We're a small start-up selling inspection flights to the people who look after dams, pylons and bridges. Their crews still hang off ropes to photograph cracks. I want a four-rotor camera drone they can take out of a van, fly close to the structure and land on rough ground. We plan on 50 a year. The first ones go to crews this season, and I expect we'll change things once they've flown them.

It carries the compact zoom camera we already use: body 100 x 53 x 24 mm, lens standing out 34 mm, 1/4-20 thread in the foot, Micro-B socket in the left side. Allow 0.2 kg for it. It has to look straight up under a bridge deck and straight down a dam face, and the rotors mustn't spoil a normal level picture. I need 20 minutes in the air on one battery, and it should cope with 15 m/s of wind. Picture and control have to reach 1 km. A passing shower on the way home shouldn't finish it off.

Keep it under 2.5 kg ready to fly and no more than 1.4 m across the rotor tips. It must pack down without tools, and without loose pieces, into a van rack slot 1.3 m long, 300 mm wide and 250 mm high. Crews change batteries on site with no tools. It should take a clumsy landing, say a drop from 0.1 m, and a 20 N sideways knock at a rotor.

The designer's answer:

**What 20 minutes asks of the rotors**

Flight time rules the layout. Each rotor must lift a quarter of at most 2.5 kg, or 6.1 N, with some in hand for wind. I choose four two-bladed rotors of 440 mm. A pair of blades should give 5.4 N at 2,150 rpm and 10 N at 2,900. Full thrust is then 40 N against a 24.5 N limit weight, a ratio of 1.6.

In hover I estimate 0.14 N m per rotor: 0.14 x 225 rad/s x 4 = 126 W at the shafts, or about 180 W from the pack at 70% efficiency. That lifts 4 x 5.4 = 21.6 N, or 2.2 kg. At 2.5 kg the power rises to 180 x (2.5/2.2)^1.5 = 218 W. With some 10 W for camera and radios, 20 minutes take 228 W x 1/3 h = 76 Wh. A pack flown flat drops the drone, so a fifth of the charge is kept for landing, and the pack must hold 76 / 0.8 = 95 Wh.

A common four-cell pack of 5 Ah holds 74 Wh, enough for 0.8 x 74 Wh / 228 W, or 16 minutes. One of that kind with 95 Wh would weigh about 580 g and outgrow the drawer. I choose dense pouch cells, as folding camera drones use: 14.8 V x 6.5 Ah = 96 Wh in 450 g.

The usual alternative is small, direct-driven rotors. Hover power goes inversely with rotor diameter, so 254 mm rotors would need about 1.7 times the power and land after some 12 minutes.

**Keeping the blades out of the picture**

The rotors stand 410 mm from the centre, on arms swept 35 degrees from the cross axis. That makes 820 + 440 = 1,260 mm over the tips. A square layout at 45 degrees would leave the lens only 21 degrees clear to its worse side; 35 degrees gives 38. Much less sweep is impossible: fore and aft, the discs are already only 30 mm apart.

**Arms that tie both ends of the axle**

Each arm has two 12 x 10 mm carbon tubes, 58 mm apart, one above the other. They join in a root post, and the fixed rotor axle ties their tips. The blades pass between them. With stiff ties, two guided rods resist vertical bending eight times better than one cantilevered rod (2 x 12EI/L³ against 3EI/L³). The slim axle bends a little, so the real gain is smaller.

Thrust makes 10 N x 0.292 m = 2.9 N m at the post's back face. At most half of that runs along the rods, as 25 N in each; the rest bends them. A 20 N side knock, taken by the lower rod alone, gives 20 x 277 / 87.8 = 63 MPa, which is mild for carbon tube.

The price is the rod above the blades. At rest the tips run 19 mm under it. I estimate a rise of 14 mm at full speed in 15 m/s of wind, which leaves 5 mm.

**Big rotor, small motor**

For full speed I allow 0.28 N m. An 820 rpm/V motor gives 0.0116 N m per ampere, so driving directly it would draw 24 A, above its 20 A controller's rating. A 2 mm pitch belt from 18 teeth to 60 cuts the motor's torque to 0.084 N m, about 7 A, at 9,700 rpm. Shaft power is 85 W from a 150 W motor. The belt pulls 0.28 / 0.0191 = 15 N, shared by 6.5 teeth.

The hub is bearing housing and large pulley in one piece of turned 6061 aluminium, on two 4 x 9 x 4 bearings. A sleeve as long as the hub's inner shoulder, 14.4 mm, lets the axle nut clamp the inner rings and not the balls. A milled 6061 carrier holds rod, motor and axle in line. The motor slides in slots to tension the belt.

**Blades are worth a mould**

Eight blades per drone make 400 a year, half of each hand. They are moulded in PA6-GF30, because sintered nylon is far less stiff and the gap to the rod is small. Two studs through reamed holes place each blade. At 16 g and about 100 mm radius, a blade pulls about 150 N at full speed, or 4 MPa on the tang at each stud.

A difference of only 0.1 g between two blades shakes the arm with 0.0001 x 0.1 x 304² = 0.9 N at full speed. So blades are paired by weight, screwed to their grip and balanced on an 11 mm arbor, with tape on the lighter one. They go on the hub, and are replaced, as a pair.

**Folding without undoing a wire**

Arms that unplug would leave loose pieces and connectors to foul on site. Instead each post swings 60 degrees on an upright 4 mm pin, front arms forward and rear arms back. With the blades turned along the arms, the drone packs to 1,172 x 263 x 206 mm, counted over the loosened knobs.

A captive M6 thumb screw locks the post through a disc spring that goes flat at 980 N. It sits 10 mm from the hinge, so tightened until the spring is flat it holds 9.8 N m. The 20 N knock makes 20 x 0.2875 = 5.8 N m. Rubber cords click the arm in near both ends of its fold.

**A frame of two thin plates**

A drop from 0.1 m puts 80 N on each landing hoop, 220 mm from the centre. At the corner bolts that is 80 x 0.1335 = 10.7 N m. A single 1.2 mm plate, 20 mm wide, would yield under thrust alone: 3,235 N mm / 4.8 mm³ = 674 MPa. Two plates with 28 mm between them turn the landing moment into about 370 N each, or 19 MPa beside a bolt hole. They are laser-cut 7075-T6. Sintered corner blocks between them carry the hinges.

**Landing on a sprung strip**

Each hoop is a straight pultruded glass strip, 8 x 1.5 mm, sprung into sockets at post and pod. Its tightest bend, at 97 mm radius, strains it 0.75 / 97 = 0.8%. To keep to 80 N at 2.5 kg, each hoop must give about 18 mm (6.1 N x 118 mm = 40 N x 18 mm). The pods clear the ground by 82 mm and the belly by 104 mm.

**Pointing the camera**

A U-shaped aluminium yoke stands on four rubber dampers at the nose, and a folded cradle tilts in it by 90 degrees either way. Even with the 0.2 kg 20 mm off the axis, the servo needs only 0.04 N m; it is rated at 0.3. A tube through the yoke passes the leads, and a clip on it keeps the camera if the rubber tears.

**The battery leaves through the tail**

The pack rides in a drawer that is also part of the belly. A button in the tail frees it and a finger pocket draws it out. Flared rails and a funnel guide the plug home. The plug is the main isolator.

**What 50 a year means for the pieces**

Shells, drawer, battery bay, posts, blocks and pod covers are sintered PA12. They need no tooling, so they can change after the first crews report. Sheet pieces are laser-cut, and the yoke and cradle also bent. Round metal pieces are turned. Motors, controllers, radios, camera, servo and bearings are bought.

**Wires and stopping**

Each pod has its own speed controller. A supply pair and a throttle lead run inside the lower rod, gripped by a bung at the root, so folding moves only a loop in the body. A guard keeps them off the belt. Flight electronics and payload have separate fused supplies. The motors have no fuse, since one that blew would drop the aircraft. Loss of the flight board's throttle signal stops them.

**Building and mending**

Frame, battery bay and boards come first, then the camera mount, then the finished arms on their pins. Every lead is plugged in on the open frame before the shells close. A hatch in the back reaches the flight board's rear sockets and the satellite receiver. With the pod's cover and lid unscrewed, and the axle's nut and cross screw off, the axle draws out upward and frees belt and hub.

**Check against the brief**

- Mass, 2.5 kg: to be weighed. On paper it is about 160 g under, before the wiring and the boards' components. Adding up the pieces gives 660 + 450 + 4 x 186 + 4 x 62 + 190 = 2,292 g with a 150 g camera. The full 0.2 kg makes it 2.34 kg, and I work with that heavier figure.
- 20 minutes: not shown yet, and still to be tested. With a fifth of the charge kept for landing, 0.8 x 96 = 77 Wh are left to fly on. At 2.34 kg the rotors take 197 W in hover, and camera and radios some 10 W, so that lasts 77 Wh / 207 W, or 22 minutes. At 2.5 kg it is just 20, so the margin is thin, and torque and efficiency are estimates. If measured hover power is higher, mass must come off or the pack grow. Cells this dense give less current than common ones: the pack's mass, and its voltage at the 37 A of full thrust, are to be checked on the first ones. A 20-minute flight must leave that fifth untouched.
- Tip span: met, 1,260 mm against 1,400.
- Packed size, without tools: met, 1,172 x 263 mm, and 214 mm high even with the lens left pointing up, for a slot of 1,300 x 300 x 250.
- Camera up and down: met with the drone level, 90 degrees each way; leaning in wind needs more travel, still to be worked out. Level picture: clear to 38 degrees either side; a wider lens will see blades, so I must ask for the camera's widest angle.
- Battery change without tools: drawn so, but not proven. The button, at about 13 N, and the force to part the plug are to be tested in gloves. If the drawer sticks, the finger pocket must grow.
- Wind of 15 m/s: to be tested, above all the 5 mm left over the blade tips. Drag must first be set against the spare thrust.
- 1 km radio reach: to be tested. The aerials hang below the metal plate.
- Drop from 0.1 m: to be tested for hoop travel, sockets and the camera's dampers, which see about 75 N each. The 80 N assumes that all four hoops touch together; fewer, and the strip's added strain, have yet to be calculated.
- Rough ground: 82 mm under the pods, 64 with the hoops pressed in by 18; to be tested.
- Flying close: open. Nothing guards the blades, and the crews must say how near they need to go, so that guards can be added or a safe distance set.
- 20 N knock: to be tested. The rod has strength in hand on paper, but the lock needs about 580 N of clamping force from bare fingers, and the load also passes through the nylon post and hinge lugs, whose stresses I must calculate before release.
- Shower: to be tested. The covers shed rain, but nothing is sealed and the pods have cooling slots underneath. Boards and speed controllers need a waterproof coating, and the camera a hood; neither is in the model yet.
- Volume of 50: the processes suit it, but the cost isn't worked out. First ones this season: open until the moulder gives a date for the blades.

One more weak spot: I estimate the arms' first bending modes at 27 to 50 Hz, and the rotors turn at 36 to 48 Hz. Balancing the blades in pairs keeps the shaking small but doesn't move these modes apart, so vibration is the first thing to measure. Stiffer rods and axle must lift the modes clear of the rotors; until then this stays open.

design.py (build123d, millimetres) builds the pieces and their assembly, and ends with product, the parts list, where each made piece names the folder of its shop programs. Its other words: bodies: what moves as one, the first standing still; joins: how the copies of a body hold; joints: a tree, each at 0 in the pose drawn; stops: copies that meet at the end of a range; couples: gears, screws, belts and cables; cables: drawn only; order: each copy with the way it comes from, and how far; show: about six seconds of the product at work; bends: pressed aside as the other moves; yearly: how many are made in a year; spec: the ratings, loads, sizes and flows of such a product; drives: what moves each axis; tools: tool points with their payload; balances: it walks, flies, swims or balances; tolerances: datums, sizes and fits that matter, by piece. Part 1 of 3:

FILE: design.py
"""Folding four-rotor inspection drone: twin-rod arms, belt-driven rotors and a tilting nose camera. The nose points to +y."""

import functools
import math

from build123d import *


# ---- Layout. Arms 1 to 4: front left, rear left, rear right, front right
MID_Z = 155  # the shell's seam above the floor; the body's heights count from it
ARM_SWEEP = 35  # from the cross axis
ARM_ANGLES = (180 - ARM_SWEEP, 180 + ARM_SWEEP, -ARM_SWEEP, ARM_SWEEP)
HANDS = (-1, 1, -1, 1)  # 1: the rotor turns, and the arm folds, anticlockwise from above
BLADE_ANGLES = (130, 176, 25, 42)
ROTOR_AT = 410
ROD_Z = 29  # each rod's axis from the seam
ROD_D, ROD_BORE, ROD_SOCKET = 12, 10, 12.2
FOLD = 60

# ---- Holes for screws
M2_CLEAR, M25_CLEAR, M3_CLEAR = 2.4, 2.9, 3.4
SMALL_PILOT, LARGE_PILOT = 1.7, 2.3  # for tapping screws 2.2 and 2.9
LEAD_IN = 0.3

# ---- Shell: the right half of its plan at the seam, from tail to nose
PLAN = [(0, -136), (18, -135.5), (33, -131), (50, -116), (74, -91), (94, -65), (110, -34), (116, 0),
        (113, 30), (105, 52), (94, 65), (81, 68), (66, 62), (50, 55.5), (28, 52.5), (0, 52)]
CROWN_Y, CROWN_H = 5, 50
BACK_FULLNESS, BELLY_FULLNESS = 3.3, 3  # powers of the superellipses above and below the seam
SKIN_STEPS = (0.12, 0.25, 0.38, 0.5, 0.61, 0.71, 0.8, 0.875, 0.935, 0.978, 0.997)
WALL = 1
BLISTER_FROM, BLISTER_TO, BLISTER_W, BLISTER_Z, BLISTER_R, BLISTER_BLEND = 50, 117, 28, (-43, 41.5), 4, 8
LIP_H, LIP_PLAY = 3, 0.2
SHELL_SCREWS = [(side * x, y) for x, y in ((94, 0), (42, -96)) for side in (-1, 1)]
SHELL_BOSS_D, SHELL_WELL_D, SHELL_SEAT = 8.6, 6.4, 2.5
SPINE_W, SPINE_END, SPINE_PROUD, SEAM_GAP = 58, 18, 1.3, 0.3
TAIL_SEAM_Z, TAIL_SEAM_DEPTH = (-9.5, -8.5), 0.6  # the second line across the spine
SPINE_SCREWS = ((12, 48.5), (-106, 38))  # y and height of the seat
SPINE_SLOTS = (1, 0)  # the rear seat locates the hatch; the front one is a slot, this much longer than wide
SPINE_SEAT, SPINE_RIB, SPINE_HEAD_D, SPINE_BOSS_D, SPINE_RECESS_D, SPINE_PAD_D = 1.8, 3.5, 4.8, 8, 8.4, 11
SERVICE_W, SERVICE_Y = 46, (-97, 4)  # opening under the spine
NOSE_WINDOW_W, NOSE_WINDOW_H = 36, 27
SONAR_AT, SONAR_D = (-55, 9), 16

# ---- Frame
PLATE_T, DECK_GAP = 1.2, 28
DECK_Z = DECK_GAP + PLATE_T
PLATE_ARM_W, PLATE_TIP, LOWER_PLATE_TIP, PLATE_NOSE, PLATE_R = 20, 108, 96.5, 45, 3
CORNER_BOLTS = (81, 92)
SPACER_D, BOARD_SPACER_H, SPACER_THREAD = 6, 8, 6
FRAME_SPACERS = [(side * x, y) for x, y in ((38, 30), (38, -30), (22, -58)) for side in (-1, 1)]  # one at each arm's root, and two over the pack
SONAR_SPACERS = [(SONAR_AT[0] + side * 8.5, SONAR_AT[1] + side * 7.5) for side in (-1, 1)]
STACK_PITCH = 45  # M3 board stack on a 45 mm square
STACK = [(sx * STACK_PITCH / 2, sy * STACK_PITCH / 2) for sx in (-1, 1) for sy in (-1, 1)]
DROP_X, DROP_D = 46, 8  # holes that pass the plugs of the radio and the height sensor
GROMMET_D, GROMMET_BORE, GROMMET_LIP = 11, 4, 1.5
NOSE_BOLTS = [(side * 24, 40.5) for side in (-1, 1)]
RADIO_AT, VIDEO_AT, GPS_AT = (53, 0), (0, -84), (0, -80)
AERIAL_X = 47  # the video aerial hangs beside the lower plate, in the open under it
RADIO_SCREWS = [(RADIO_AT[0] - 3, side * 13) for side in (-1, 1)]
VIDEO_SCREWS = [(side * 13, VIDEO_AT[1]) for side in (-1, 1)]
GPS_SCREWS = [(side * 11, GPS_AT[1]) for side in (-1, 1)]

# ---- Battery drawer
PACK_W, PACK_Y, PACK_Z, PACK_PLAY = 48, (-99, 14), (-40.6, -6), 0.8
PAD_W, PAD_Z, PAD_T, PAD_FITTED = 40, (-34, -12), 5, 3.5  # foam behind the pack takes up its length
TRAY_WALL, SLIDE_PLAY, OVERTRAVEL = 1.2, 0.3, 0.6  # the drawer can pass its latched place, so that the barb always drops in
RAIL_Z, RAIL_OUT, FLARE, FLARE_L = (-11, -8), 2.3, 3, 10
TRAY_X, TRAY_Y = PACK_W / 2 + PACK_PLAY + TRAY_WALL, (PACK_Y[0] - PAD_FITTED - TRAY_WALL, PACK_Y[1] + TRAY_WALL)
LATCH_W, LATCH_Z, LATCH_Y, LATCH_STEM, BARB = 16, (-3.3, -1.8), -126.5, 4, 1.2
BUTTON_Z, BUTTON_GAP, BUTTON_DROP = -18, 0.6, 1.5
FINGER_W, FINGER_Y, FINGER_Z = 30, -122, -17  # a pocket under the tail, 16 deep at the wall that is pulled
BAY_SCREWS = [(side * 33, y) for y in (10, -76) for side in (-1, 1)]
BAY_Y, BAY_ROOF, BAY_WINDOW = (-95, 21), (-3, -2), (32, (-68, 6))  # the pack can swell by 3
PLUG_W, PLUG_H, PLUG_Z, PLUG_PITCH, PLUG_PLAY = 15.5, 8, -16, 7.2, 0.15  # XT60
FUNNEL, FUNNEL_Y = 1.5, (16.2, 18.2)
SOCKET_EARS, SOCKET_FLANGE, FEED_X, FEED_Y, FEED_HOLE = 13, 2, 5, 26, 3.75

# ---- Arm root, along the arm (x), across it (y) and from the seam (z)
POST_X, POST_BACK, POST_Z = (118, 130), -8.5, (-54, 37)
HINGE_X, HINGE_Y, KNUCKLE_R, STOP_LAND = 122.5, 10, 4.5, 2.5
LUG_Z, LUG_T, HINGE_PLAY = (-35.5, 35.5), 4.5, 0.1  # inner faces of the two lugs
BUSH_D, BUSH_L, BUSH_FLANGE_D, BUSH_FLANGE, BUSH_PRESS = 5.5, 6, 8.4, 0.8, 0.06
KNUCKLE_Z = (LUG_Z[0] + BUSH_FLANGE + HINGE_PLAY, LUG_Z[1] - BUSH_FLANGE - HINGE_PLAY)
HINGE_D, PIN_D, PIN_TAIL = 4, 3.96, 1.4
PIN_CLIP, KNOB_CLIP, KEEPER_CLIP = (3.2, 7, 0.6), (4, 9, 0.7), (12, 23, 1.3)  # DIN 6799: groove, outside and thickness
CLIP_PLAY = 0.05
PIN_SPAN, PIN_GROOVE_W = LUG_Z[1] - LUG_Z[0] + 2 * LUG_T + 0.1, PIN_CLIP[2] + CLIP_PLAY
BLOCK_W, BLOCK_FROM, BLOCK_WALL, BLOCK_WEB = 25.2, 77, 2.2, 7.5
COLLAR_D, COLLAR_TO, ROD_FROM = 15.6, 133, 119
PLUG_NOTCH_W, PLUG_NOTCH_H = 6, 11.2  # passes the arm's XT30 plug through the lower rod's seat
FOOT_X, FOOT_W, FOOT_SCREW_Z = (119, 129), 10.6, -46
# The post's tail, from the hinge inward: it stops the fold, and its round nose clicks past a rubber cord near each end
TAIL_L, TAIL_Y, TAIL_ROOT_Y, TAIL_Z = 21, (7.4, 12.6), -3, (9.5, 24.5)
STOP_EDGE = 1.2  # the block's stop face ends in a flat this wide
DETENT_D, DETENT_Z, DETENT_SQUEEZE, DETENT_ANGLE = 6, (7.5, 27.5), 1.5, 10
KNOB_D, KNOB_H, KNOB_NECK_D, KNOB_NECK = 21, 10.5, 12, 1
KNOB_FLUTES, KNOB_FLUTE_D, KNOB_FLUTE_AT = 6, 6, 12
KNOB_THREAD_D, KNOB_PITCH, KNOB_THREAD, KNOB_TRAVEL = 6, 1, (10, 33.6), 11.5  # M6
KNOB_WASHER, KNOB_SLOT = (6.2, 18, 0.8), 7  # a disc spring, drawn flat: 1.3 high when free
INSERT_D, INSERT_L, INSERT_FLANGE_D, INSERT_FLANGE, INSERT_WALL = 8, 5.8, 13, 1.2, 6  # its flange bears on the back of the block's wall
KNOB_SEAT = POST_X[1] + KNOB_WASHER[2]
KNOB_GROOVE = KNOB_SEAT - POST_X[0] + INSERT_WALL + INSERT_FLANGE + KNOB_TRAVEL
BUNG_L, BUNG_D = 8, 11  # as sold, before the rod squeezes it

# ---- Pod, from the rotor axis (x outward) and the lower rod's axis (z)
# Sections: height, tilt, radius round the rotor, and centre and radius of the inner end
POD_ROWS = [(10, 0, 19, -64, 5), (9.3, 0, 21, -66, 7.2), (7.6, 0, 22.4, -67, 8.8), (4.5, 0, 23, -67, 9.5), (0, 0, 23, -67, 9.5),
            (-6, 0, 22.8, -65.5, 9.8), (-13, 1, 22.3, -58.5, 11.8), (-21, 3, 21.5, -49.5, 14.3), (-28, 5.5, 20.6, -40, 16.6),
            (-32, 7, 19.9, -36, 17), (-34.3, 7.5, 18.7, -34.5, 16.4), (-35.5, 7.5, 16.5, -34, 14.5)]
POD_WALL = 1
BUMP_D, BUMP_Z, BUMP_R = 32, (-44, -33), 4.5
VENT_W, VENT_PITCH = 2, 5
LID_SCREWS = [(-50, side * 8.2) for side in (-1, 1)]
CUP_SCREWS = [(2, side * 13.6) for side in (-1, 1)]
LID_SEAT, CUP_SEAT = 1.3, 2
CARRIER_Z, CARRIER_TOP = (-12.5, -9.5), 7.1
CARRIER_PLAN = [(-66, 7.2), (-60, 7.2), (-55, 10.2), (-43, 10.2), (-39, 12.5), (-8, 12.5), (-3, 17), (7, 17)]
SOCKET_X = (-66, -46.5)
ROD_END = SOCKET_X[1] - 1.5
BOSS_D, BOSS_TOP, RING_D = 10, -3, 5.6  # the land meets only the bearing's inner ring
MOTOR_X, MOTOR_D, MOTOR_L, MOTOR_SHAFT, MOTOR_PILOT = -32.2, 28, 25, 3, 8  # centres for a 148 mm belt
MOTOR_HOLES = [(r * math.cos(math.radians(a)), r * math.sin(math.radians(a))) for r, a in ((8, 45), (9.5, 135), (8, 225), (9.5, 315))]  # M3, 16 x 19
MOTOR_HOLE, MOTOR_SLIDE = 8.4, (-0.4, 1.6)  # slots: the motor slides toward the rotor to take the belt, and away from it to tension it
MOTOR_TAB, MOTOR_TAB_AT = 45, 16  # where the phase leads leave
ESC_X, ESC_Y, ESC_H = (-14.6, -4.8), (-17.5, 5.5), 5.5
GUARD_WAY = [(-41.3, 4.2), (-41.3, -7), (-37.6, -10.7), (-14, -14)]  # the lead guard's face toward the belt
GUARD_T, GUARD_TOP, GUARD_FOOT, GUARD_SCREW, DUCT_W, DUCT_H = 0.9, 4.5, 1.5, (-44.35, 3.3), 2.2, 5

# ---- Belt stage, 2GT 6 mm, 10 to 3, with 6.5 teeth of the pinion in mesh
BELT_PITCH, BELT_W, BELT_T, PITCH_LINE = 2, 6, 0.55, 0.254
WHEEL_TEETH, PINION_TEETH, GROOVE_D, GROOVE_DEPTH, PINION_FLANGE_D = 60, 18, 1.3, 0.76, 13
WHEEL_D, PINION_D = (round(teeth * BELT_PITCH / math.pi - 2 * PITCH_LINE, 2) for teeth in (WHEEL_TEETH, PINION_TEETH))
WHEEL_Z = (-1.5, 6)
BELT_Z = (sum(WHEEL_Z) - BELT_W) / 2
WHEEL_HOLES, WHEEL_HOLE_D, WHEEL_HOLE_AT = 10, 6, 14.1
WHEEL_RECESS, WHEEL_RECESS_H = (11.4, 34.4), 4
GRUB_Z, SHAFT_FLAT = -4.3, 1.2

# ---- Rotor
HUB_D, HUB_TOP = 21, 22
BEARING_D, BEARING_W, HUB_SHOULDER_D = 9, 4, 7.5  # 684, one from each end against the shoulder
BEARING_Z = (WHEEL_Z[0] + 1, HUB_TOP - BEARING_W - 0.1)
SLEEVE_L = BEARING_Z[1] - BEARING_Z[0] - BEARING_W
SLEEVE_BAND = 0.02  # plus or minus, on the lengths of sleeve and shoulder
HUB_SEAT_D, HUB_MOUTH_D = BEARING_D - 0.01, BEARING_D + 0.2  # a light press fit
HUB_SCREW_AT, HUB_THREAD = 8, 6.5
HUB_HOLES, HUB_HOLE_D, HUB_HOLE_AT, HUB_HOLE_TOP = 10, 3.6, 7.7, 12  # for lightness
AXLE_D, AXLE_BORE, STEM_D, CAP_BORE = 4, 4.03, 5, 5.1
AXLE_Z, AXLE_THREAD, AXLE_SLOT = (-19, 2 * ROD_Z + 4), 8.5, (1, 1.2)
AXLE_SHOULDER = BEARING_Z[1] + BEARING_W
GRIP_T, GRIP_W, GRIP_L = 2.5, 12, 64
GRIP_EYE, SPIGOT_H, BLADE_HOLE, ROTOR_FIT = 11, 2, 4.5, 0.02  # reamed holes, and what spigot and studs are smaller
BLADE_SCREWS, TANG_X, TANG_W, TANG_T = (15.5, 28.5), (11.5, 33), 14, 4.2
STUD_H = TANG_T - 0.05  # the screw's flange nips the tang, and then seats on the stud
CONING = 1.5
# Blade sections: radius, chord, pitch and thickness
BLADE_ROWS = [(32, 13, 0, 3.8), (38, 16, 5, 4.2), (46, 26, 14, 3.8), (56, 40, 18, 3.2), (70, 44, 17.5, 2.8), (95, 41.5, 15, 2.4),
              (125, 36.5, 13, 2), (160, 30.5, 11, 1.7), (195, 24.5, 9.5, 1.4), (212, 21, 9, 1.3), (220, 16, 8.5, 1.2)]
CAMBER, TRAILING_EDGE = 0.045, 0.8
CAP_X, CAP_D, CAP_DROP, CAP_NOSE_D, CAP_NOSE_H, CAP_ROD_END, CAP_SEAT = (-25, -8), 16.5, 0.6, 12, 8, -7, 4.5

# ---- Landing hoop: a straight strip, drawn as it lies when sprung into its sockets; radii on its middle line
HOOP_W, HOOP_T, HOOP_X, HOOP_TOP = 8, 1.5, 123, -38
HOOP_ARCS, HOOP_FLAT = ((97, 140), (300, 14)), 3
HOOP_SLOPE = HOOP_ARCS[0][1] + HOOP_ARCS[1][1] - 90
HOOP_END_Z, HOOP_SCREWS, HOOP_PLAY = -14, (-58, -51.5), 0.15
SHOE_W, SHOE_T, SHOE_WALL, SHOE_GRIP, SHOE_KNEE, SHOE_END = 11.2, 4.5, 2, 10, -64, -48.5

# ---- Camera mount
TILT_Y, TILT_Z, TILT = 123, 13, 90
DAMPER_D, DAMPER_H = 8, 8
YOKE_DAMPERS = [(sx * 13, TILT_Z + sz * 8.5) for sx in (-1, 1) for sz in (-1, 1)]
YOKE_BACK, YOKE_T, YOKE_H, YOKE_W, YOKE_R, YOKE_END = 57, 3, 16, 172, 45, 138
YOKE_PAD, YOKE_EYE, YOKE_SCREW = (34, 25), 16.5, 9.8
KEEPER_D, KEEPER_BORE, KEEPER_GROOVE, KEEPER_END = 14, 10, YOKE_BACK + YOKE_T + 1.5, 65.5  # a tube through the yoke, clear of it
NOSE_FACE, NOSE_WALL = YOKE_BACK - DAMPER_H, 3
YOKE_IN = YOKE_W / 2 - YOKE_T
HOUSING_W, HOUSING_Z, HOUSING_R = 26, (-23, 12), 4
CRADLE_W, CRADLE_T, CRADLE_R, CRADLE_X, CRADLE_DROP = 26, 2, 2, 55, 28
CHEEK_X = CRADLE_X + CRADLE_T
HORN_T, HORN_L, HORN_HOLES = 3, 22, (-8, 8)
SERVO_W, SERVO_Z, SERVO_X, SERVO_LUG_X, SERVO_LUGS = 12, (-17, 6), (CHEEK_X + HORN_T + 0.3, 82), 66.5, (-19.5, 8.5)
PIVOT_D, PIVOT_BORE, PIVOT_FLANGE_D, PIVOT_FLANGE, PIVOT_THREAD, PIVOT_PITCH = 6, 3.5, 8, 2.5, 6, 0.75
PIVOT_HOLE, DRIVER_HOLE, TRIPOD_HOLE = 6.1, 5, 6.6  # in the cradle
TILT_BEARING_D, TILT_BEARING_W = 13, 5  # 686
TILT_SEAT_D = TILT_BEARING_D - 0.03  # a light press fit
CAMERA_W, CAMERA_T, CAMERA_H, LENS_X = 100, 24, 53, -6
LENS_STEPS = ((44, 4), (37, 18), (32, 34))  # diameter, and reach from the front face
USB_W, USB_H, USB_L, USB_Z = 6.9, 1.8, 5, 19  # Micro-B, in the camera's left side above the cheek
USB_OUT, USB_TAIL, CAMERA_LEAD_D, LEAD_CLIP = 7.5, 16, 2, (5, -15.5, (0, 6))  # the angled plug, and the clip on the pivot housing
TRIPOD_D = 6.35  # 1/4-20 UNC

# ---- Boards
BOARD_T, BOARD_R, BOARD_HOLE = 1.6, 3, 3.2
PACK_VOLTS = 14.8
POWER_BOARD, FLIGHT_BOARD = (56, 66), (54, 54)
POWER_Z, FLIGHT_Z = BOARD_SPACER_H, DECK_Z + DAMPER_H
ARM_PLUG_Y, ARM_PLUG_PITCH, ARM_PLUG_IN, ARM_PLUG_OUT, ARM_PLUG_H, ARM_PLUG_HOLE = 10, 5, 7, 12, 5.2, 1.9  # XT30
SIGNAL_PITCH, SIGNAL_OUT, SIGNAL_H = 1.25, 2, 4.3  # JST GH
CONTACT_GRIP = 0.02  # a plug is this much wider each side than its socket, for its sprung contacts
# The count of poles keys the plugs: two carry a throttle signal, three 12 V, and four or six have 5 V on the first pole and ground on the last
SOCKET_KINDS = {2: "Throttle", 3: "Video", 4: "Signal", 6: "Link"}
# Each board's signal sockets: the way they face, their place along that edge, and their poles
FLIGHT_SOCKETS = {"arm 1": (180, -11, 2), "arm 2": (180, 11, 2), "arm 3": (0, -11, 2), "arm 4": (0, 11, 2), "sonar": (180, 0, 4), "radio": (0, 0, 4),
                  "power": (270, -11.5, 6), "gps": (270, 11.5, 6)}
POWER_SOCKETS = {"camera": (90, 13.5, 4), "video": (270, 0, 3), "servo": (90, -14.8, 6), "flight": (270, -11.5, 6)}

CUT = Mode.SUBTRACT
ON_FLOOR = (Align.CENTER, Align.CENTER, Align.MIN)


def polar(radius, angle):
    return Vector(radius, 0).rotate(Axis.Z, angle)


def both(half):
    return (-half, half)


def slab(x, y, z, mode=Mode.ADD):
    """A box between three pairs of limits, in the piece being built."""
    with Locations((sum(x) / 2, sum(y) / 2, sum(z) / 2)):
        Box(*(abs(b - a) for a, b in (x, y, z)), mode=mode)


def barrel(d, start, end, mode=Mode.ADD):
    """A cylinder between two points, in the piece being built."""
    way = Vector(end) - Vector(start)
    with Locations(Plane(start, z_dir=way)):
        Cylinder(d / 2, way.length, align=ON_FLOOR, mode=mode)


def upright(d, places, z, mode=Mode.ADD):
    """Upright bosses or holes between two heights."""
    with Locations([(x, y, min(z)) for x, y in places]):
        Cylinder(d / 2, abs(z[1] - z[0]), align=ON_FLOOR, mode=mode)


def oblong(d, longer, place, z, mode=Mode.ADD):
    """An upright boss or hole between two heights, so much longer along y than it is wide."""
    with BuildSketch(Plane.XY.offset(min(z)), mode=Mode.PRIVATE) as outline:
        with Locations(place):
            if longer:
                SlotCenterToCenter(longer, d, rotation=90)
            else:
                Circle(d / 2)
    extrude(outline.sketch, amount=abs(z[1] - z[0]), mode=mode)


def lead_in(d, mouth, way, size=LEAD_IN):
    """The chamfer at the mouth of a bore that runs that way."""
    with Locations(Plane(mouth, z_dir=way)):
        Cone(d / 2 + size, d / 2, size, align=ON_FLOOR, mode=CUT)


def half_section(profile):
    """The sketch of a turned piece, from its (diameter, z) corners."""
    with BuildSketch(Plane.XZ) as section:
        Polygon(*[(d / 2, z) for d, z in profile], align=None)
    return section.sketch


def mirrored(half):
    """A closed outline from its half at +x."""
    return half + [(-x, y) for x, y in reversed(half) if x]


def beside(corners, gap):
    """A line of corners, moved so far to its right."""
    ways = [(Vector(b) - Vector(a)).normalized() for a, b in zip(corners, corners[1:])]
    rights = [Vector(way.Y, -way.X) for way in ways]
    return [Vector(p) + (m + n) * (gap / (1 + m.dot(n))) for p, m, n in zip(corners, rights[:1] + rights, rights + rights[-1:])]


def other_hand(piece):
    with BuildPart() as part:
        add(mirror(piece, Plane.XZ, mode=Mode.PRIVATE))
    return part.part


# ---------------------------------------------------------------- Shell

def plan_points(grow):
    points = [Vector(p) for p in mirrored(PLAN)]
    ways = [((p - a).normalized() + (b - p).normalized()).normalized() for a, p, b in zip(points[-1:] + points, points, points[1:] + points[:1])]
    return [p + Vector(way.Y, -way.X) * grow for p, way in zip(points, ways)]


def plan_face(grow):
    return Face(Wire([Edge.make_spline(plan_points(grow), periodic=True)]))


@functools.cache
def skin(grow=0.0):
    """The body's cushion shape, grown or shrunk all round."""
    belly = [(s, -(1 - s ** BELLY_FULLNESS) ** (1 / BELLY_FULLNESS)) for s in SKIN_STEPS]
    back = [(s, (1 - s ** BACK_FULLNESS) ** (1 / BACK_FULLNESS)) for s in reversed(SKIN_STEPS)]
    crown, points = Vector(0, CROWN_Y), plan_points(grow)
    sections = [[crown + (p - crown) * s + Vector(0, 0, h * (CROWN_H + grow)) for p in points] for s, h in belly + [(1, 0)] + back]
    return Solid.make_loft([Wire([Edge.make_spline(section, periodic=True)]) for section in sections])


@functools.cache
def blisters(wall=0.0):
    """The four corner blisters, overlong; with a wall, the rooms inside them."""
    with BuildPart() as part:
        for angle in ARM_ANGLES:
            with BuildSketch(Plane(polar(BLISTER_FROM, angle), x_dir=polar(1, angle + 90), z_dir=polar(1, angle))):
                with Locations((0, sum(BLISTER_Z) / 2)):
                    RectangleRounded(BLISTER_W - 2 * wall, BLISTER_Z[1] - BLISTER_Z[0] - 2 * wall, BLISTER_R - wall)
            extrude(amount=BLISTER_TO - BLISTER_FROM + 3 * BLISTER_BLEND)
    return part.part


@functools.cache
def hollow_shell():
    """The cushion with its blisters blended in; they are cut square, and open, at their outer ends."""
    with BuildPart() as part:
        add(skin())
        add(blisters())
        fillet(part.edges(Select.NEW), BLISTER_BLEND)
        for angle in ARM_ANGLES:
            split(bisect_by=Plane(polar(BLISTER_TO, angle), z_dir=polar(1, angle)), keep=Keep.BOTTOM)
        add(skin(-WALL), mode=CUT)
        add(blisters(WALL), mode=CUT)
    return part.part


def make_upper_shell():
    with BuildPart() as bosses:
        upright(SHELL_BOSS_D - 2, SHELL_SCREWS, (0, CROWN_H))
        for (y, seat), longer in zip(SPINE_SCREWS, SPINE_SLOTS):
            oblong(SPINE_PAD_D, longer, (0, y), (seat - 5.7, CROWN_H + 1))
        add(skin(-WALL / 2), mode=Mode.INTERSECT)
    with BuildPart() as part:
        add(hollow_shell())
        split(bisect_by=Plane.XY, keep=Keep.TOP)
        with BuildSketch(Plane.XY.offset(DECK_Z)):
            with Locations((0, sum(SERVICE_Y) / 2)):
                RectangleRounded(SERVICE_W, SERVICE_Y[1] - SERVICE_Y[0], 6)
        extrude(amount=CROWN_H, mode=CUT)
        with BuildSketch(Plane.XZ.offset(-PLATE_NOSE)):
            RectangleRounded(NOSE_WINDOW_W, 2 * NOSE_WINDOW_H, 3)
        extrude(amount=-15, mode=CUT)
        add(bosses.part)
        upright(LARGE_PILOT, SHELL_SCREWS, (0, 11), CUT)
        for (y, seat), longer in zip(SPINE_SCREWS, SPINE_SLOTS):
            oblong(SPINE_RECESS_D, longer, (0, y), (seat, CROWN_H + 2), CUT)
            upright(SMALL_PILOT, [(0, y)], (seat - 6, seat), CUT)
    return part.part


def make_lower_shell():
    with BuildPart() as lip:
        extrude(plan_face(-WALL / 2), amount=-LIP_H, dir=(0, 0, 1))
        extrude(plan_face(-WALL - LIP_PLAY), amount=LIP_H, dir=(0, 0, 1))
        extrude(plan_face(-2 * WALL - LIP_PLAY), amount=2 * LIP_H, both=True, mode=CUT)
        add(blisters(WALL / 2), mode=CUT)
        slab(both(NOSE_WINDOW_W / 2), (PLATE_NOSE, YOKE_BACK), (0, 2 * LIP_H), CUT)
    with BuildPart() as wells:
        upright(SHELL_BOSS_D, SHELL_SCREWS, (-CROWN_H, -PLATE_T))
        add(skin(-WALL / 2), mode=Mode.INTERSECT)
    with BuildPart() as part:
        add(hollow_shell())
        split(bisect_by=Plane.XY, keep=Keep.BOTTOM)
        add(lip.part)
        add(wells.part)
        upright(SHELL_WELL_D, SHELL_SCREWS, (-CROWN_H, -PLATE_T - SHELL_SEAT), CUT)
        upright(M3_CLEAR, SHELL_SCREWS, (-CROWN_H, 0), CUT)
        slab(both(SPINE_W / 2 + SEAM_GAP), (PLAN[0][1] - 5, SPINE_END + OVERTRAVEL), (-CROWN_H - 5, 2 * LIP_H), CUT)
        upright(SONAR_D + 1, [SONAR_AT], (-CROWN_H - 5, -DECK_Z), CUT)
    return part.part


@functools.cache
def spine():
    """The band that runs over the back, round the tail and under the belly."""
    with BuildPart() as part:
        add(skin(SPINE_PROUD))
        slab(both(SPINE_W / 2), (PLAN[0][1] - 5, SPINE_END), both(CROWN_H + 5), Mode.INTERSECT)
        add(skin(SPINE_PROUD - WALL), mode=CUT)
    return part.part


def make_spine_cover():
    """The service hatch over the flight board and the satellite aerial. Two ribs stiffen it and locate it in the opening."""
    with BuildPart() as bosses:
        for y, seat in SPINE_SCREWS:
            upright(SPINE_BOSS_D, [(0, y)], (seat, CROWN_H + 5))
        add(skin(SPINE_PROUD - WALL / 2), mode=Mode.INTERSECT)
    with BuildPart() as ribs:
        for side in (-1, 1):
            slab([side * (SERVICE_W / 2 - inset) for inset in (SEAM_GAP, SEAM_GAP + 1.6)], (SERVICE_Y[0] + 6, SERVICE_Y[1] - 6), (DECK_GAP, CROWN_H + 5))
        add(skin(SPINE_PROUD - WALL / 2), mode=Mode.INTERSECT)
        add(skin(-SPINE_RIB), mode=CUT)
    with BuildPart() as part:
        add(spine())
        split(bisect_by=Plane.XY.offset(SEAM_GAP), keep=Keep.TOP)
        add(bosses.part)
        add(ribs.part)
        for (y, seat), longer in zip(SPINE_SCREWS, SPINE_SLOTS):
            oblong(SPINE_HEAD_D, longer, (0, y), (seat + SPINE_SEAT, CROWN_H + 5), CUT)
            oblong(M2_CLEAR, longer, (0, y), (seat, CROWN_H + 5), CUT)
    return part.part


def make_battery_drawer():
    """The belly's spine, with the tray for the pack, two rails, and a tongue that catches in the lower plate.
    A thumb presses the flush button in with about 13 N, which curls the tongue down, and two fingers pull in the pocket under the tail."""
    pocket_x, pocket_y = both(TRAY_X - TRAY_WALL), (TRAY_Y[0] + TRAY_WALL, PACK_Y[1])
    tail, under, stem = PLAN[0][1] - SPINE_PROUD, -CROWN_H - 5, pocket_y[0] - LATCH_STEM
    notch, slot = PLUG_W / 2 + PLUG_PLAY, LATCH_W / 2 + BUTTON_GAP
    with BuildPart() as tray:
        slab(both(TRAY_X), TRAY_Y, (under, RAIL_Z[1]))
        chamfer(tray.edges().filter_by(Axis.Z).group_by(Axis.Y)[-1], TRAY_WALL)
        slab(pocket_x, pocket_y, (under, 0), CUT)
        for y in (-70, -35, 0):
            slab(pocket_x, (y - TRAY_WALL / 2, y + TRAY_WALL / 2), (under, PACK_Z[0]))
        slab(both(FINGER_W / 2 + TRAY_WALL), (FINGER_Y - TRAY_WALL, TRAY_Y[0]), (under, FINGER_Z + TRAY_WALL))
        add(skin(SPINE_PROUD - WALL / 2), mode=Mode.INTERSECT)
        with BuildSketch(Plane.XY.offset(RAIL_Z[0])):
            for side in (-1, 1):
                rail = [(TRAY_X, BAY_Y[0]), (TRAY_X + RAIL_OUT, BAY_Y[0]), (TRAY_X + RAIL_OUT, PACK_Y[1] - 2 * RAIL_OUT), (TRAY_X, PACK_Y[1])]
                Polygon(*[(side * x, y) for x, y in rail[::side]], align=None)
        extrude(amount=RAIL_Z[1] - RAIL_Z[0])
        with BuildSketch(Plane.YZ):
            with Locations([(y, -26) for y in (-80, -44, -8)]):
                RectangleRounded(28, 21, 5)
        extrude(amount=TRAY_X, both=True, mode=CUT)
        with BuildSketch(Plane.XZ.offset(-PACK_Y[1])):  # this notch centres the plug
            Polygon(*mirrored([(notch, PLUG_Z - PLUG_H / 2 - 1), (notch, PLUG_Z + PLUG_H / 2), (notch + FUNNEL, RAIL_Z[1])]), align=None)
        extrude(amount=-TRAY_WALL, mode=CUT)
    with BuildPart() as latch:
        with BuildSketch(Plane.YZ):
            Polygon((pocket_y[0], FINGER_Z), (pocket_y[0], LATCH_Z[1]), (LATCH_Y + 5.5, LATCH_Z[1]), (LATCH_Y + 1, BARB - PLATE_T), (LATCH_Y, BARB - PLATE_T),
                    (LATCH_Y, LATCH_Z[1]), (tail, LATCH_Z[1]), (tail, BUTTON_Z), (tail + 3.5, BUTTON_Z), (tail + 4.5, LATCH_Z[0]),
                    (stem - 1, LATCH_Z[0]), (stem, LATCH_Z[0] - 1), (stem, FINGER_Z), align=None)
        extrude(amount=LATCH_W / 2, both=True)
        add(skin(SPINE_PROUD - WALL / 2), mode=Mode.INTERSECT)
    seam = lambda grow: Pos(0, 0, sum(TAIL_SEAM_Z) / 2) * plan_face(grow)
    floor = SPINE_PROUD - 0.3 - TAIL_SEAM_DEPTH
    with BuildPart() as seam_rib:
        extrude(seam(floor + 0.1), amount=1.5, both=True)
        extrude(seam(floor - WALL), amount=2, both=True, mode=CUT)
        slab(both(SPINE_W / 2), (tail, FINGER_Y), both(CROWN_H), Mode.INTERSECT)
    with BuildPart() as groove:
        slab(both(SPINE_W), (tail - 1, FINGER_Y), TAIL_SEAM_Z)
        extrude(seam(floor), amount=2, both=True, mode=CUT)
        slab(both(LATCH_W / 2), (tail - 1, FINGER_Y), TAIL_SEAM_Z, CUT)
    with BuildPart() as part:
        add(spine())
        split(bisect_by=Plane.XY.offset(-SEAM_GAP), keep=Keep.BOTTOM)
        add(seam_rib.part)
        add(groove.part, mode=CUT)
        for side in (-1, 1):
            slab((side * LATCH_W / 2, side * slot), (tail - 1, tail + 8), (BUTTON_Z, 0), CUT)
        slab(both(slot), (tail - 1, tail + 8), (BUTTON_Z - BUTTON_DROP, BUTTON_Z), CUT)
        add(tray.part)
        add(latch.part)
        with BuildSketch(Plane.XY.offset(FINGER_Z)):
            with Locations((0, (FINGER_Y + TRAY_Y[0]) / 2)):
                RectangleRounded(FINGER_W, TRAY_Y[0] - FINGER_Y, 3)
        extrude(amount=under, mode=CUT)
    return part.part


# ---------------------------------------------------------------- Frame

def on_arm(angle, along, across=0.0):
    point = polar(along, angle) + polar(across, angle + 90)
    return (point.X, point.Y)


CORNER_HOLES = [on_arm(angle, along) for angle in ARM_ANGLES for along in CORNER_BOLTS]
LOWER_HOLES = {M3_CLEAR: CORNER_HOLES + NOSE_BOLTS + FRAME_SPACERS + SONAR_SPACERS + STACK + SHELL_SCREWS + BAY_SCREWS,
               M25_CLEAR: RADIO_SCREWS + VIDEO_SCREWS, DROP_D: [(-DROP_X, 0), (DROP_X, 0)]}
UPPER_HOLES = {M3_CLEAR: CORNER_HOLES + NOSE_BOLTS + FRAME_SPACERS + STACK, M25_CLEAR: GPS_SCREWS}
# Windows: centre, width and length
LOWER_WINDOWS = [((0, FEED_Y + 2), 22, 14), ((0, -1), 34, 30), ((0, -48), 30, 42), ((0, -104), 42, 20), ((0, LATCH_Y + 3.3), LATCH_W + 8, 7),
                 *[((side * x, y), 14, 18) for x, y in ((30, -5), (27, -42)) for side in (-1, 1)]]
UPPER_WINDOWS = [((0, 31), 28, 14), ((0, 0), 28, 26), ((0, -39), 32, 16), ((0, -61), 24, 14), *[((side * 26, 0), 12, 22) for side in (-1, 1)]]


def plate_arm(angle, first, last, tip=PLATE_TIP):
    """The corners of a plate's arm, clockwise."""
    half = PLATE_ARM_W / 2
    return [on_arm(angle, first, half), on_arm(angle, tip, half), on_arm(angle, tip, -half), on_arm(angle, last, -half)]


NOSE_CORNER = (PLATE_NOSE - on_arm(ARM_SWEEP, 0, PLATE_ARM_W / 2)[1]) / polar(1, ARM_SWEEP).Y


def frame_plate(half, windows, holes):
    with BuildPart() as part:
        with BuildSketch() as outline:
            Polygon(*mirrored(half), align=None)
            fillet(outline.vertices(), PLATE_R)
            for centre, width, length in windows:
                with Locations(centre):
                    RectangleRounded(width, length, PLATE_R, mode=CUT)
        extrude(amount=PLATE_T)
        for d, places in holes.items():
            with Locations(places):
                Hole(d / 2)
    return part.part


def make_lower_plate():
    ear = [(56, 10), (70, 5.5), (100, 5.5), (100, -5.5), (70, -5.5), (56, -10)]
    tail = [(39, -52), (39, -84), (49, -92), (47, -102), (32, -104), (17, -131)]
    return frame_plate(plate_arm(ARM_SWEEP, NOSE_CORNER, 61, LOWER_PLATE_TIP) + ear + plate_arm(-ARM_SWEEP, 61, 62, LOWER_PLATE_TIP) + tail, LOWER_WINDOWS, LOWER_HOLES)


def make_upper_plate():
    tail = [(28, -44), (28, -63), (16, -74), (16, -90)]
    return frame_plate(plate_arm(ARM_SWEEP, NOSE_CORNER, 43) + plate_arm(-ARM_SWEEP, 43, 52) + tail, UPPER_WINDOWS, UPPER_HOLES)


def spacer_profile(length):
    return [(0, 0), (SPACER_D - 2 * LEAD_IN, 0), (SPACER_D, LEAD_IN), (SPACER_D, length - LEAD_IN), (SPACER_D - 2 * LEAD_IN, length), (0, length)]


def make_frame_spacer():
    with BuildPart() as part:
        revolve(half_section(spacer_profile(DECK_GAP)), Axis.Z)
        upright(2.5, [(0, 0)], (0, DECK_GAP), CUT)
        upright(3, [(0, 0)], (0, SPACER_THREAD), CUT)
        upright(3, [(0, 0)], (DECK_GAP - SPACER_THREAD, DECK_GAP), CUT)
    return part.part


def make_board_spacer():
    with BuildPart() as part:
        revolve(half_section(spacer_profile(BOARD_SPACER_H)), Axis.Z)
        Hole(3 / 2)
    return part.part


# Each cord stands just inside one end of the fold, where it presses the tail against its stop; 1 N m or more turns the arm past it
DETENTS = [tuple(Vector(HINGE_X - POST_X[0], HINGE_Y) + polar(TAIL_L + DETENT_D / 2 - DETENT_SQUEEZE, 180 + angle))[:2] for angle in (DETENT_ANGLE, FOLD - DETENT_ANGLE)]


@functools.cache
def make_left_corner_block():
    """Bolted between the plates; it carries the hinge lugs, the insert for the lock knob, the two detent cords and the face that stops the fold.
    Its origin is on the post's back face."""
    tip, root, half = PLATE_TIP + 0.2 - POST_X[0], BLOCK_FROM - POST_X[0], BLOCK_W / 2
    low, high = BLISTER_Z[0] + WALL + SEAM_GAP, BLISTER_Z[1] - WALL - SEAM_GAP
    inner, bolt, hinge = half - BLOCK_WALL, CORNER_BOLTS[1] - POST_X[0], [(HINGE_X - POST_X[0], HINGE_Y)]
    stop, pocket_z = Vector(hinge[0]) + polar(HINGE_Y - TAIL_Y[0], FOLD - 90), (TAIL_Z[0] - 0.5, TAIL_Z[1] + 0.5)
    stop_end = stop.Y - (stop.X + STOP_EDGE) * math.tan(math.radians(FOLD))
    with BuildPart() as part:
        with BuildSketch(Plane.YZ):
            with Locations((0, (low + high) / 2)):
                RectangleRounded(BLOCK_W, high - low, BLISTER_R - WALL - SEAM_GAP)
        extrude(amount=tip)
        with BuildSketch(Plane.XZ):
            Polygon((tip, DECK_GAP / 2), (bolt, 3), (root + 8, -PLATE_T - 2), (tip, -ROD_Z), align=None)
        extrude(amount=half, both=True)
        slab((root, -3), both(inner), (low + BLOCK_WALL, high - BLOCK_WALL), CUT)
        slab((root, 0), both(BLOCK_WEB / 2), (0, DECK_GAP))
        for z in ((0, 1.5), (DECK_GAP - 1.5, DECK_GAP)):
            slab((root, 0), both(inner), z)
        with BuildSketch():  # solid from the outer bolt to the box, for a side knock on the arm
            Polygon((root, 0), (bolt, -inner), (0, -inner), (0, inner), (bolt, inner), align=None)
        extrude(amount=DECK_GAP)
        slab((tip, 0), both(inner), (DECK_GAP, high - BLOCK_WALL))
        slab((-INSERT_WALL, 0), both(inner), (-INSERT_FLANGE_D / 2 - 2, 0))
        upright(DETENT_D + 3, DETENTS, (0, DECK_GAP))
        for z in (LUG_Z[0] - LUG_T, LUG_Z[1]):
            with BuildSketch(Plane.XY.offset(z)):
                with Locations(hinge):
                    Circle(KNUCKLE_R - 0.2)
                    Rectangle(KNUCKLE_R + 0.5, 2 * KNUCKLE_R - 0.4, align=(Align.MAX, Align.CENTER))
            extrude(amount=LUG_T)
        upright(HINGE_D, hinge, both(CROWN_H), CUT)
        lead_in(HINGE_D, (*hinge[0], LUG_Z[1] + LUG_T), (0, 0, -1))
        upright(M3_CLEAR, [(x - POST_X[0], 0) for x in CORNER_BOLTS], (0, DECK_GAP), CUT)
        barrel(INSERT_D, (0, 0, 0), (-INSERT_WALL, 0, 0), CUT)
        barrel(INSERT_FLANGE_D + 0.6, (-INSERT_WALL, 0, 0), (LOWER_PLATE_TIP - POST_X[0], 0, 0), CUT)
        lead_in(INSERT_D, (-INSERT_WALL, 0, 0), (1, 0, 0))
        upright(DETENT_D, DETENTS, (DETENT_Z[0], high), CUT)
        with BuildSketch(Plane.XY.offset(pocket_z[0])):
            with Locations(Pos(hinge[0]) * Rot(0, 0, FOLD)):
                Circle(TAIL_L + 0.9)
                with Locations((0, TAIL_Y[0] - HINGE_Y)):
                    Rectangle(3 * TAIL_L, 2 * TAIL_L, align=(Align.CENTER, Align.MIN), mode=Mode.INTERSECT)
        extrude(amount=pocket_z[1] - pocket_z[0], mode=CUT)
        slab((-STOP_EDGE, 0), (stop_end, 0), pocket_z, CUT)
        with BuildSketch(Plane.YZ):
            with Locations((1.5, -ROD_Z)):
                SlotOverall(14, 10)
        extrude(amount=tip, mode=CUT)
    return part.part


def make_right_corner_block():
    return other_hand(make_left_corner_block())


def make_nose_bracket():
    """Carries the yoke's dampers. Its tube takes the leads and their plugs through the yoke, and a clip on it keeps the yoke if the rubber tears."""
    back = NOSE_FACE - NOSE_WALL
    on_axis = lambda y: (0, y, TILT_Z)
    with BuildPart() as part:
        upright(7.5, NOSE_BOLTS, (0, DECK_GAP))
        with BuildSketch():
            Polygon(*mirrored([(17.4, NOSE_FACE), (25.5, 43.5), (21.5, 41), (16.4, back)]), align=None)
        extrude(amount=NOSE_WINDOW_H - 1)
        for d, start, end in ((KEEPER_D, NOSE_FACE, KEEPER_GROOVE), (KEEPER_CLIP[0], KEEPER_GROOVE, KEEPER_END), (KEEPER_D, KEEPER_GROOVE + KEEPER_CLIP[2] + 0.2, KEEPER_END)):
            barrel(d, on_axis(start), on_axis(end))
        upright(M3_CLEAR, NOSE_BOLTS, (0, DECK_GAP), CUT)
        for x, z in YOKE_DAMPERS:
            barrel(M3_CLEAR, (x, back, z), (x, NOSE_FACE, z), CUT)
        barrel(KEEPER_BORE, on_axis(back), on_axis(KEEPER_END), CUT)
        lead_in(KEEPER_BORE, on_axis(back), (0, 1, 0), 1)
        lead_in(KEEPER_BORE, on_axis(KEEPER_END), (0, -1, 0), 0.6)
    return part.part


def make_battery_bay():
    """Two grooved rails with flared mouths, a roof that keeps screw heads off the pack, and the end wall with a funnel before the socket."""
    inner, groove = TRAY_X + SLIDE_PLAY, TRAY_X + RAIL_OUT + SLIDE_PLAY
    mouth, throat, lip, top = BAY_Y[0], BAY_Y[0] + FLARE_L, RAIL_Z[0] - 2, RAIL_Z[1] + SLIDE_PLAY
    with BuildPart() as part:
        with BuildSketch(Plane.YZ):
            Polygon((mouth, -PLATE_T), (mouth, RAIL_Z[0] - FLARE - 1), (throat, lip), (BAY_Y[1], lip), (BAY_Y[1], -PLATE_T), align=None)
        extrude(amount=groove + 1.4, both=True)
        upright(7.4, BAY_SCREWS, (lip, -PLATE_T))
        slab(both(SOCKET_EARS + 4), (FUNNEL_Y[0], BAY_Y[1]), (PLUG_Z - 8, -PLATE_T))
        with BuildSketch():
            Polygon(*mirrored([(groove, mouth), (inner, throat), (inner, FUNNEL_Y[0])]), align=None)
        extrude(amount=-CROWN_H, mode=CUT)
        with BuildSketch(Plane.YZ):
            Polygon((mouth, RAIL_Z[0] - FLARE), (throat, RAIL_Z[0]), (PACK_Y[1] + OVERTRAVEL, RAIL_Z[0]), (PACK_Y[1] + OVERTRAVEL, top), (throat, top), (mouth, top + FLARE), align=None)
        extrude(amount=groove, both=True, mode=CUT)
        with BuildSketch(Plane.YZ):
            Polygon((mouth, -PLATE_T), (mouth, BAY_ROOF[1]), (mouth + 4, BAY_ROOF[0]), (FUNNEL_Y[0], BAY_ROOF[0]), (FUNNEL_Y[0], BAY_ROOF[1]), (mouth + 4, BAY_ROOF[1]), align=None)
        extrude(amount=groove, both=True)
        with BuildSketch():
            with Locations((0, sum(BAY_WINDOW[1]) / 2)):
                RectangleRounded(BAY_WINDOW[0], BAY_WINDOW[1][1] - BAY_WINDOW[1][0], PLATE_R)
            with Locations([place for place in STACK + FRAME_SPACERS + VIDEO_SCREWS if abs(place[0]) < inner]):
                Circle(3.3)
        extrude(amount=BAY_ROOF[0], mode=CUT)
        for y, grow in zip(FUNNEL_Y, (PLUG_PLAY + FUNNEL, PLUG_PLAY)):
            with BuildSketch(Plane.XZ.offset(-y)):
                with Locations((0, PLUG_Z)):
                    Rectangle(PLUG_W + 2 * grow, PLUG_H + 2 * grow)
        loft(mode=CUT)
        slab(both(PLUG_W / 2 + 1.5), (FUNNEL_Y[1], BAY_Y[1]), (PLUG_Z - PLUG_H / 2 - 1.5, PLUG_Z + PLUG_H / 2 + 1.5), CUT)
        upright(LARGE_PILOT, BAY_SCREWS, (PLUG_Z, 0), CUT)
        for x in both(SOCKET_EARS):
            barrel(SMALL_PILOT, (x, FUNNEL_Y[0], PLUG_Z), (x, BAY_Y[1], PLUG_Z), CUT)
    return part.part


def bare_board(size, holes):
    with BuildPart() as part:
        with BuildSketch():
            RectangleRounded(*size, BOARD_R)
            for d, places in holes.items():
                with Locations(places):
                    Circle(d / 2, mode=CUT)
        extrude(amount=BOARD_T)
    return part.part


def make_power_board():
    pins = [(x, y + pin) for x in both(POWER_BOARD[0] / 2 - ARM_PLUG_IN) for y in both(ARM_PLUG_Y) for pin in both(ARM_PLUG_PITCH / 2)]
    return bare_board(POWER_BOARD, {BOARD_HOLE: STACK, FEED_HOLE: [(x, FEED_Y) for x in both(FEED_X)], ARM_PLUG_HOLE: pins})


def make_flight_board():
    return bare_board(FLIGHT_BOARD, {BOARD_HOLE: STACK})

# ---------------------------------------------------------------- Arm

@functools.cache
def make_left_post():
    """Holds both rods and the hoop. An open slot lets it swing off the loosened knob, until its tail lands inside the corner block. Its origin is on its back face."""
    deep, collar, hinge = POST_X[1] - POST_X[0], COLLAR_TO - POST_X[0], Vector(HINGE_X - POST_X[0], HINGE_Y)
    foot, hoop = [x - POST_X[0] for x in FOOT_X], HOOP_X - POST_X[0]
    stop = hinge + polar(KNUCKLE_R, 180 - FOLD)
    land = stop + polar(STOP_LAND, 90 - FOLD)
    with BuildPart() as part:
        with BuildSketch(Plane.XY.offset(-POST_Z[1])):
            with BuildLine():
                Polyline((0, HINGE_Y), (0, POST_BACK), (deep - 3, POST_BACK), (deep, POST_BACK + 3), (deep, HINGE_Y - 1), (deep - 3.5, land.Y), land, stop)
                RadiusArc(stop, (0, HINGE_Y), -KNUCKLE_R)
            make_face()
        extrude(amount=2 * POST_Z[1])
        chamfer(part.edges().filter_by(Axis.X).group_by(Axis.Y)[0], 2.5)
        with BuildSketch(Plane.XY.offset(TAIL_Z[0])):
            nose_r = (TAIL_Y[1] - TAIL_Y[0]) / 2
            nose = hinge.X - TAIL_L + nose_r
            Polygon((hinge.X, TAIL_Y[1]), (nose, TAIL_Y[1]), (nose, TAIL_Y[0]), (nose + 5, TAIL_Y[0]), (0, TAIL_ROOT_Y), (hinge.X, TAIL_ROOT_Y), align=None)
            with Locations((nose, HINGE_Y)):
                Circle(nose_r)
        extrude(amount=TAIL_Z[1] - TAIL_Z[0])
        for z in both(ROD_Z):
            barrel(COLLAR_D, (0, 0, z), (collar, 0, z))
        with BuildSketch(Plane.XY.offset(POST_Z[0])):
            with Locations((sum(foot) / 2, 0)):
                RectangleRounded(foot[1] - foot[0], FOOT_W, 1)
        extrude(amount=-POST_Z[0] - POST_Z[1])
        for z in ((KNUCKLE_Z[1], CROWN_H), (KNUCKLE_Z[0], -CROWN_H)):
            slab((0, deep), (FOOT_W / 2, 2 * HINGE_Y), z, CUT)
        with BuildSketch(Plane.YZ.offset(deep)):
            with Locations([(0, z) for z in both(15)]):
                RectangleRounded(9, 10, 2)
        extrude(amount=2.5 - deep, mode=CUT)
        for z in both(ROD_Z):
            barrel(ROD_SOCKET, (ROD_FROM - POST_X[0], 0, z), (collar, 0, z), CUT)
            lead_in(ROD_SOCKET, (collar, 0, z), (-1, 0, 0))
        barrel(ROD_BORE + 0.4, (0, 0, -ROD_Z), (deep, 0, -ROD_Z), CUT)
        slab((0, ROD_FROM - POST_X[0]), both(PLUG_NOTCH_W / 2), [z - ROD_Z for z in both(PLUG_NOTCH_H / 2)], CUT)
        upright(HINGE_D + 0.6, [(hinge.X, hinge.Y)], KNUCKLE_Z, CUT)
        for z, way in zip(KNUCKLE_Z, (1, -1)):
            upright(BUSH_D, [(hinge.X, hinge.Y)], (z, z + way * (BUSH_L + 1)), CUT)
            lead_in(BUSH_D, (hinge.X, hinge.Y, z), (0, 0, way))
        with BuildSketch(Plane.XY.offset(-KNOB_SLOT / 2)):
            Polygon((0, POST_BACK), (deep, POST_BACK), (deep, KNOB_SLOT / 2), (hinge.X, KNOB_SLOT / 2), (hinge.X, HINGE_Y), (0, HINGE_Y), align=None)
            with Locations(hinge):
                Circle(HINGE_Y - KNOB_SLOT / 2 - 0.1, mode=CUT)
        extrude(amount=KNOB_SLOT, mode=CUT)
        slab((hoop - HOOP_T / 2, hoop + HOOP_T / 2 + 0.2), both(HOOP_W / 2 + HOOP_PLAY), (POST_Z[0], HOOP_TOP), CUT)
        barrel(2.5, (hoop, 0, FOOT_SCREW_Z), (deep, 0, FOOT_SCREW_Z), CUT)  # tapped M3 after sintering
    return part.part


def make_right_post():
    return other_hand(make_left_post())


PIN_LENGTH = PIN_SPAN + 2 * (PIN_GROOVE_W + PIN_TAIL)


def make_hinge_pin():
    with BuildPart() as part:
        Cylinder(PIN_D / 2, PIN_LENGTH)
        chamfer(part.edges().filter_by(GeomType.CIRCLE), LEAD_IN)
        with BuildSketch(Plane.XZ):
            with Locations([(PIN_CLIP[0] / 2, z) for z in both((PIN_SPAN + PIN_GROOVE_W) / 2)]):
                Rectangle(1, PIN_GROOVE_W, align=(Align.MIN, Align.CENTER))
        revolve(axis=Axis.Z, mode=CUT)
    return part.part


BUSH_PROFILE = [(0, BUSH_L), (BUSH_D + BUSH_PRESS - 2 * LEAD_IN, BUSH_L), (BUSH_D + BUSH_PRESS, BUSH_L - LEAD_IN), (BUSH_D + BUSH_PRESS, 0),
                (BUSH_FLANGE_D, 0), (BUSH_FLANGE_D, -BUSH_FLANGE), (0, -BUSH_FLANGE)]


def make_hinge_bush():
    with BuildPart() as part:
        revolve(half_section(BUSH_PROFILE), Axis.Z)
        Hole(HINGE_D / 2)
        lead_in(HINGE_D, (0, 0, -BUSH_FLANGE), (0, 0, 1))
    return part.part


KNOB_PROFILE = [(0, KNOB_THREAD[1]), (KNOB_THREAD_D - 1.2, KNOB_THREAD[1]), (KNOB_THREAD_D, KNOB_THREAD[1] - 0.6),
                (KNOB_THREAD_D, 0), (KNOB_NECK_D, 0), (KNOB_NECK_D, -KNOB_NECK), (KNOB_D - 2, -KNOB_NECK),
                (KNOB_D, -KNOB_NECK - 1), (KNOB_D, 1 - KNOB_NECK - KNOB_H), (KNOB_D - 2, -KNOB_NECK - KNOB_H), (0, -KNOB_NECK - KNOB_H)]


def make_lock_knob():
    """A thumb screw that clamps the post to the corner block, through a disc spring. The clip at its tip stops it where the post swings free."""
    with BuildPart() as part:
        revolve(half_section(KNOB_PROFILE), Axis.Z)
        with PolarLocations(KNOB_FLUTE_AT, KNOB_FLUTES):
            Hole(KNOB_FLUTE_D / 2)
        with BuildSketch(Plane.XZ):
            with Locations((KNOB_CLIP[0] / 2, KNOB_GROOVE)):
                Rectangle(2, KNOB_CLIP[2] + CLIP_PLAY, align=Align.MIN)
        revolve(axis=Axis.Z, mode=CUT)
    return part.part


def carbon_tube(length):
    with BuildPart() as part:
        with BuildSketch(Plane.YZ):
            Circle(ROD_D / 2)
            Circle(ROD_BORE / 2, mode=CUT)
        extrude(amount=length)
    return part.part


UPPER_ROD, LOWER_ROD = ROTOR_AT + CAP_ROD_END - ROD_FROM, ROTOR_AT + ROD_END - ROD_FROM


def make_upper_rod():
    return carbon_tube(UPPER_ROD)


def make_lower_rod():
    return carbon_tube(LOWER_ROD)


def make_tip_cap():
    """Bored through: with its cross screw and the nut off, the axle draws out upward and frees belt, hub and bearings."""
    with BuildPart() as part:
        Cylinder(CAP_NOSE_D / 2, CAP_NOSE_H)
        fillet(part.edges().filter_by(GeomType.CIRCLE), 1.5)
        for x, d, z in ((CAP_X[0], CAP_D - 1.7, 0), (CAP_X[0] + 4, CAP_D, -CAP_DROP), (CAP_X[1] - 2, CAP_D, -CAP_DROP), (CAP_ROD_END + 1, CAP_D - 2.5, 0), (-2, CAP_NOSE_H - 0.4, 0)):
            with BuildSketch(Plane.YZ.offset(x)):
                with Locations((0, z)):
                    Circle(d / 2)
        loft(ruled=True)
        barrel(ROD_SOCKET, (CAP_X[0], 0, 0), (CAP_ROD_END, 0, 0), CUT)
        lead_in(ROD_SOCKET, (CAP_X[0], 0, 0), (1, 0, 0))
        upright(CAP_BORE, [(0, 0)], both(CAP_D), CUT)
        lead_in(CAP_BORE, (0, 0, CAP_NOSE_H / 2), (0, 0, -1))
        barrel(M2_CLEAR, (-CAP_SEAT, 0, 0), (CAP_SEAT, 0, 0), CUT)
        barrel(4.4, (CAP_SEAT, 0, 0), (CAP_NOSE_D, 0, 0), CUT)
    return part.part


CARRIER_R, LID_THREAD, HOOP_THREAD = 3.2, 4.6, 4.2
CARRIER_WINDOW, CARRIER_WINDOW_D = (-17.5, 0), 6  # cooling air for the motor


def make_motor_carrier():
    with BuildPart() as part:
        with BuildSketch(Plane.XY.offset(CARRIER_Z[0])) as plan:
            Polygon(*CARRIER_PLAN, *[(x, -y) for x, y in reversed(CARRIER_PLAN)], align=None)
            fillet(plan.vertices(), CARRIER_R)
        extrude(amount=CARRIER_TOP - CARRIER_Z[0])
        slab((SOCKET_X[1], 20), both(20), (CARRIER_Z[1], CARRIER_TOP), CUT)
        upright(BOSS_D, [(0, 0)], (CARRIER_Z[1], BOSS_TOP))
        upright(RING_D, [(0, 0)], (BOSS_TOP, BEARING_Z[0]))
        with Locations((0, 0)):
            Hole(AXLE_BORE / 2)
        with BuildSketch():
            with Locations((MOTOR_X + sum(MOTOR_SLIDE) / 2, 0)):
                SlotCenterToCenter(MOTOR_SLIDE[1] - MOTOR_SLIDE[0], MOTOR_HOLE)
                with Locations(MOTOR_HOLES):
                    SlotCenterToCenter(MOTOR_SLIDE[1] - MOTOR_SLIDE[0], M3_CLEAR)
        extrude(amount=CARRIER_Z[0], mode=CUT)
        with Locations(CARRIER_WINDOW):
            Hole(CARRIER_WINDOW_D / 2)
        with Locations(CUP_SCREWS + [GUARD_SCREW]):
            Hole(2 / 2)
        upright(2, LID_SCREWS, (CARRIER_TOP - LID_THREAD, CARRIER_TOP), CUT)
        upright(1.6, LID_SCREWS, (CARRIER_TOP - LID_THREAD - 1.2, CARRIER_TOP), CUT)
        upright(2.5, [(x, 0) for x in HOOP_SCREWS], (CARRIER_Z[0], CARRIER_Z[0] + HOOP_THREAD), CUT)
        upright(2.05, [(x, 0) for x in HOOP_SCREWS], (CARRIER_Z[0], CARRIER_Z[0] + HOOP_THREAD + 0.9), CUT)
        barrel(ROD_SOCKET, (SOCKET_X[0], 0, 0), (ROD_END, 0, 0), CUT)
        barrel(ROD_BORE + 0.5, (ROD_END, 0, 0), (SOCKET_X[1], 0, 0), CUT)
        lead_in(ROD_SOCKET, (SOCKET_X[0], 0, 0), (1, 0, 0))
    return part.part


def make_lead_guard():
    """Stands between the rod's mouth and the pinion, and takes the leads along the carrier's edge in a duct that is open only to the cover."""
    floor, roof = CARRIER_Z[1], CARRIER_Z[1] + DUCT_H + 2 * GUARD_T
    strip = lambda corners, near, far: Polygon(*beside(corners, far), *reversed(beside(corners, near)), align=None)
    with BuildPart() as part:
        with BuildSketch(Plane.XY.offset(floor)):
            strip(GUARD_WAY, 0, GUARD_T + DUCT_W)
        extrude(amount=roof - floor)
        with BuildSketch(Plane.XY.offset(floor + GUARD_T)):
            strip(GUARD_WAY, GUARD_T, GUARD_T + 2 * DUCT_W)
        extrude(amount=DUCT_H, mode=CUT)
        with BuildSketch(Plane.XY.offset(floor + GUARD_T)):  # no roof where the leads come down from the rod
            strip(GUARD_WAY, GUARD_T, GUARD_T + 2 * DUCT_W)
            with Locations((0, GUARD_WAY[2][1])):
                Rectangle(100, 20, align=(Align.CENTER, Align.MIN), mode=Mode.INTERSECT)
        extrude(amount=roof - floor, mode=CUT)
        with BuildSketch(Plane.XY.offset(floor)):  # no floor where they drop to the speed controller
            strip(GUARD_WAY, GUARD_T, GUARD_T + 2 * DUCT_W)
            with Locations((ESC_X[0] - 5, 0)):
                Rectangle(20, 50, align=(Align.MIN, Align.CENTER), mode=Mode.INTERSECT)
        extrude(amount=GUARD_T, mode=CUT)
        (face, first), (_, last) = GUARD_WAY[:2]
        slab((face - GUARD_T, face), (last, first), (floor, GUARD_TOP))
        slab((SOCKET_X[1] + 0.1, face - GUARD_T), (-3, GUARD_SCREW[1] + 2.4), (floor, floor + GUARD_FOOT))
        upright(M2_CLEAR, [GUARD_SCREW], (floor, floor + GUARD_FOOT), CUT)
    return part.part
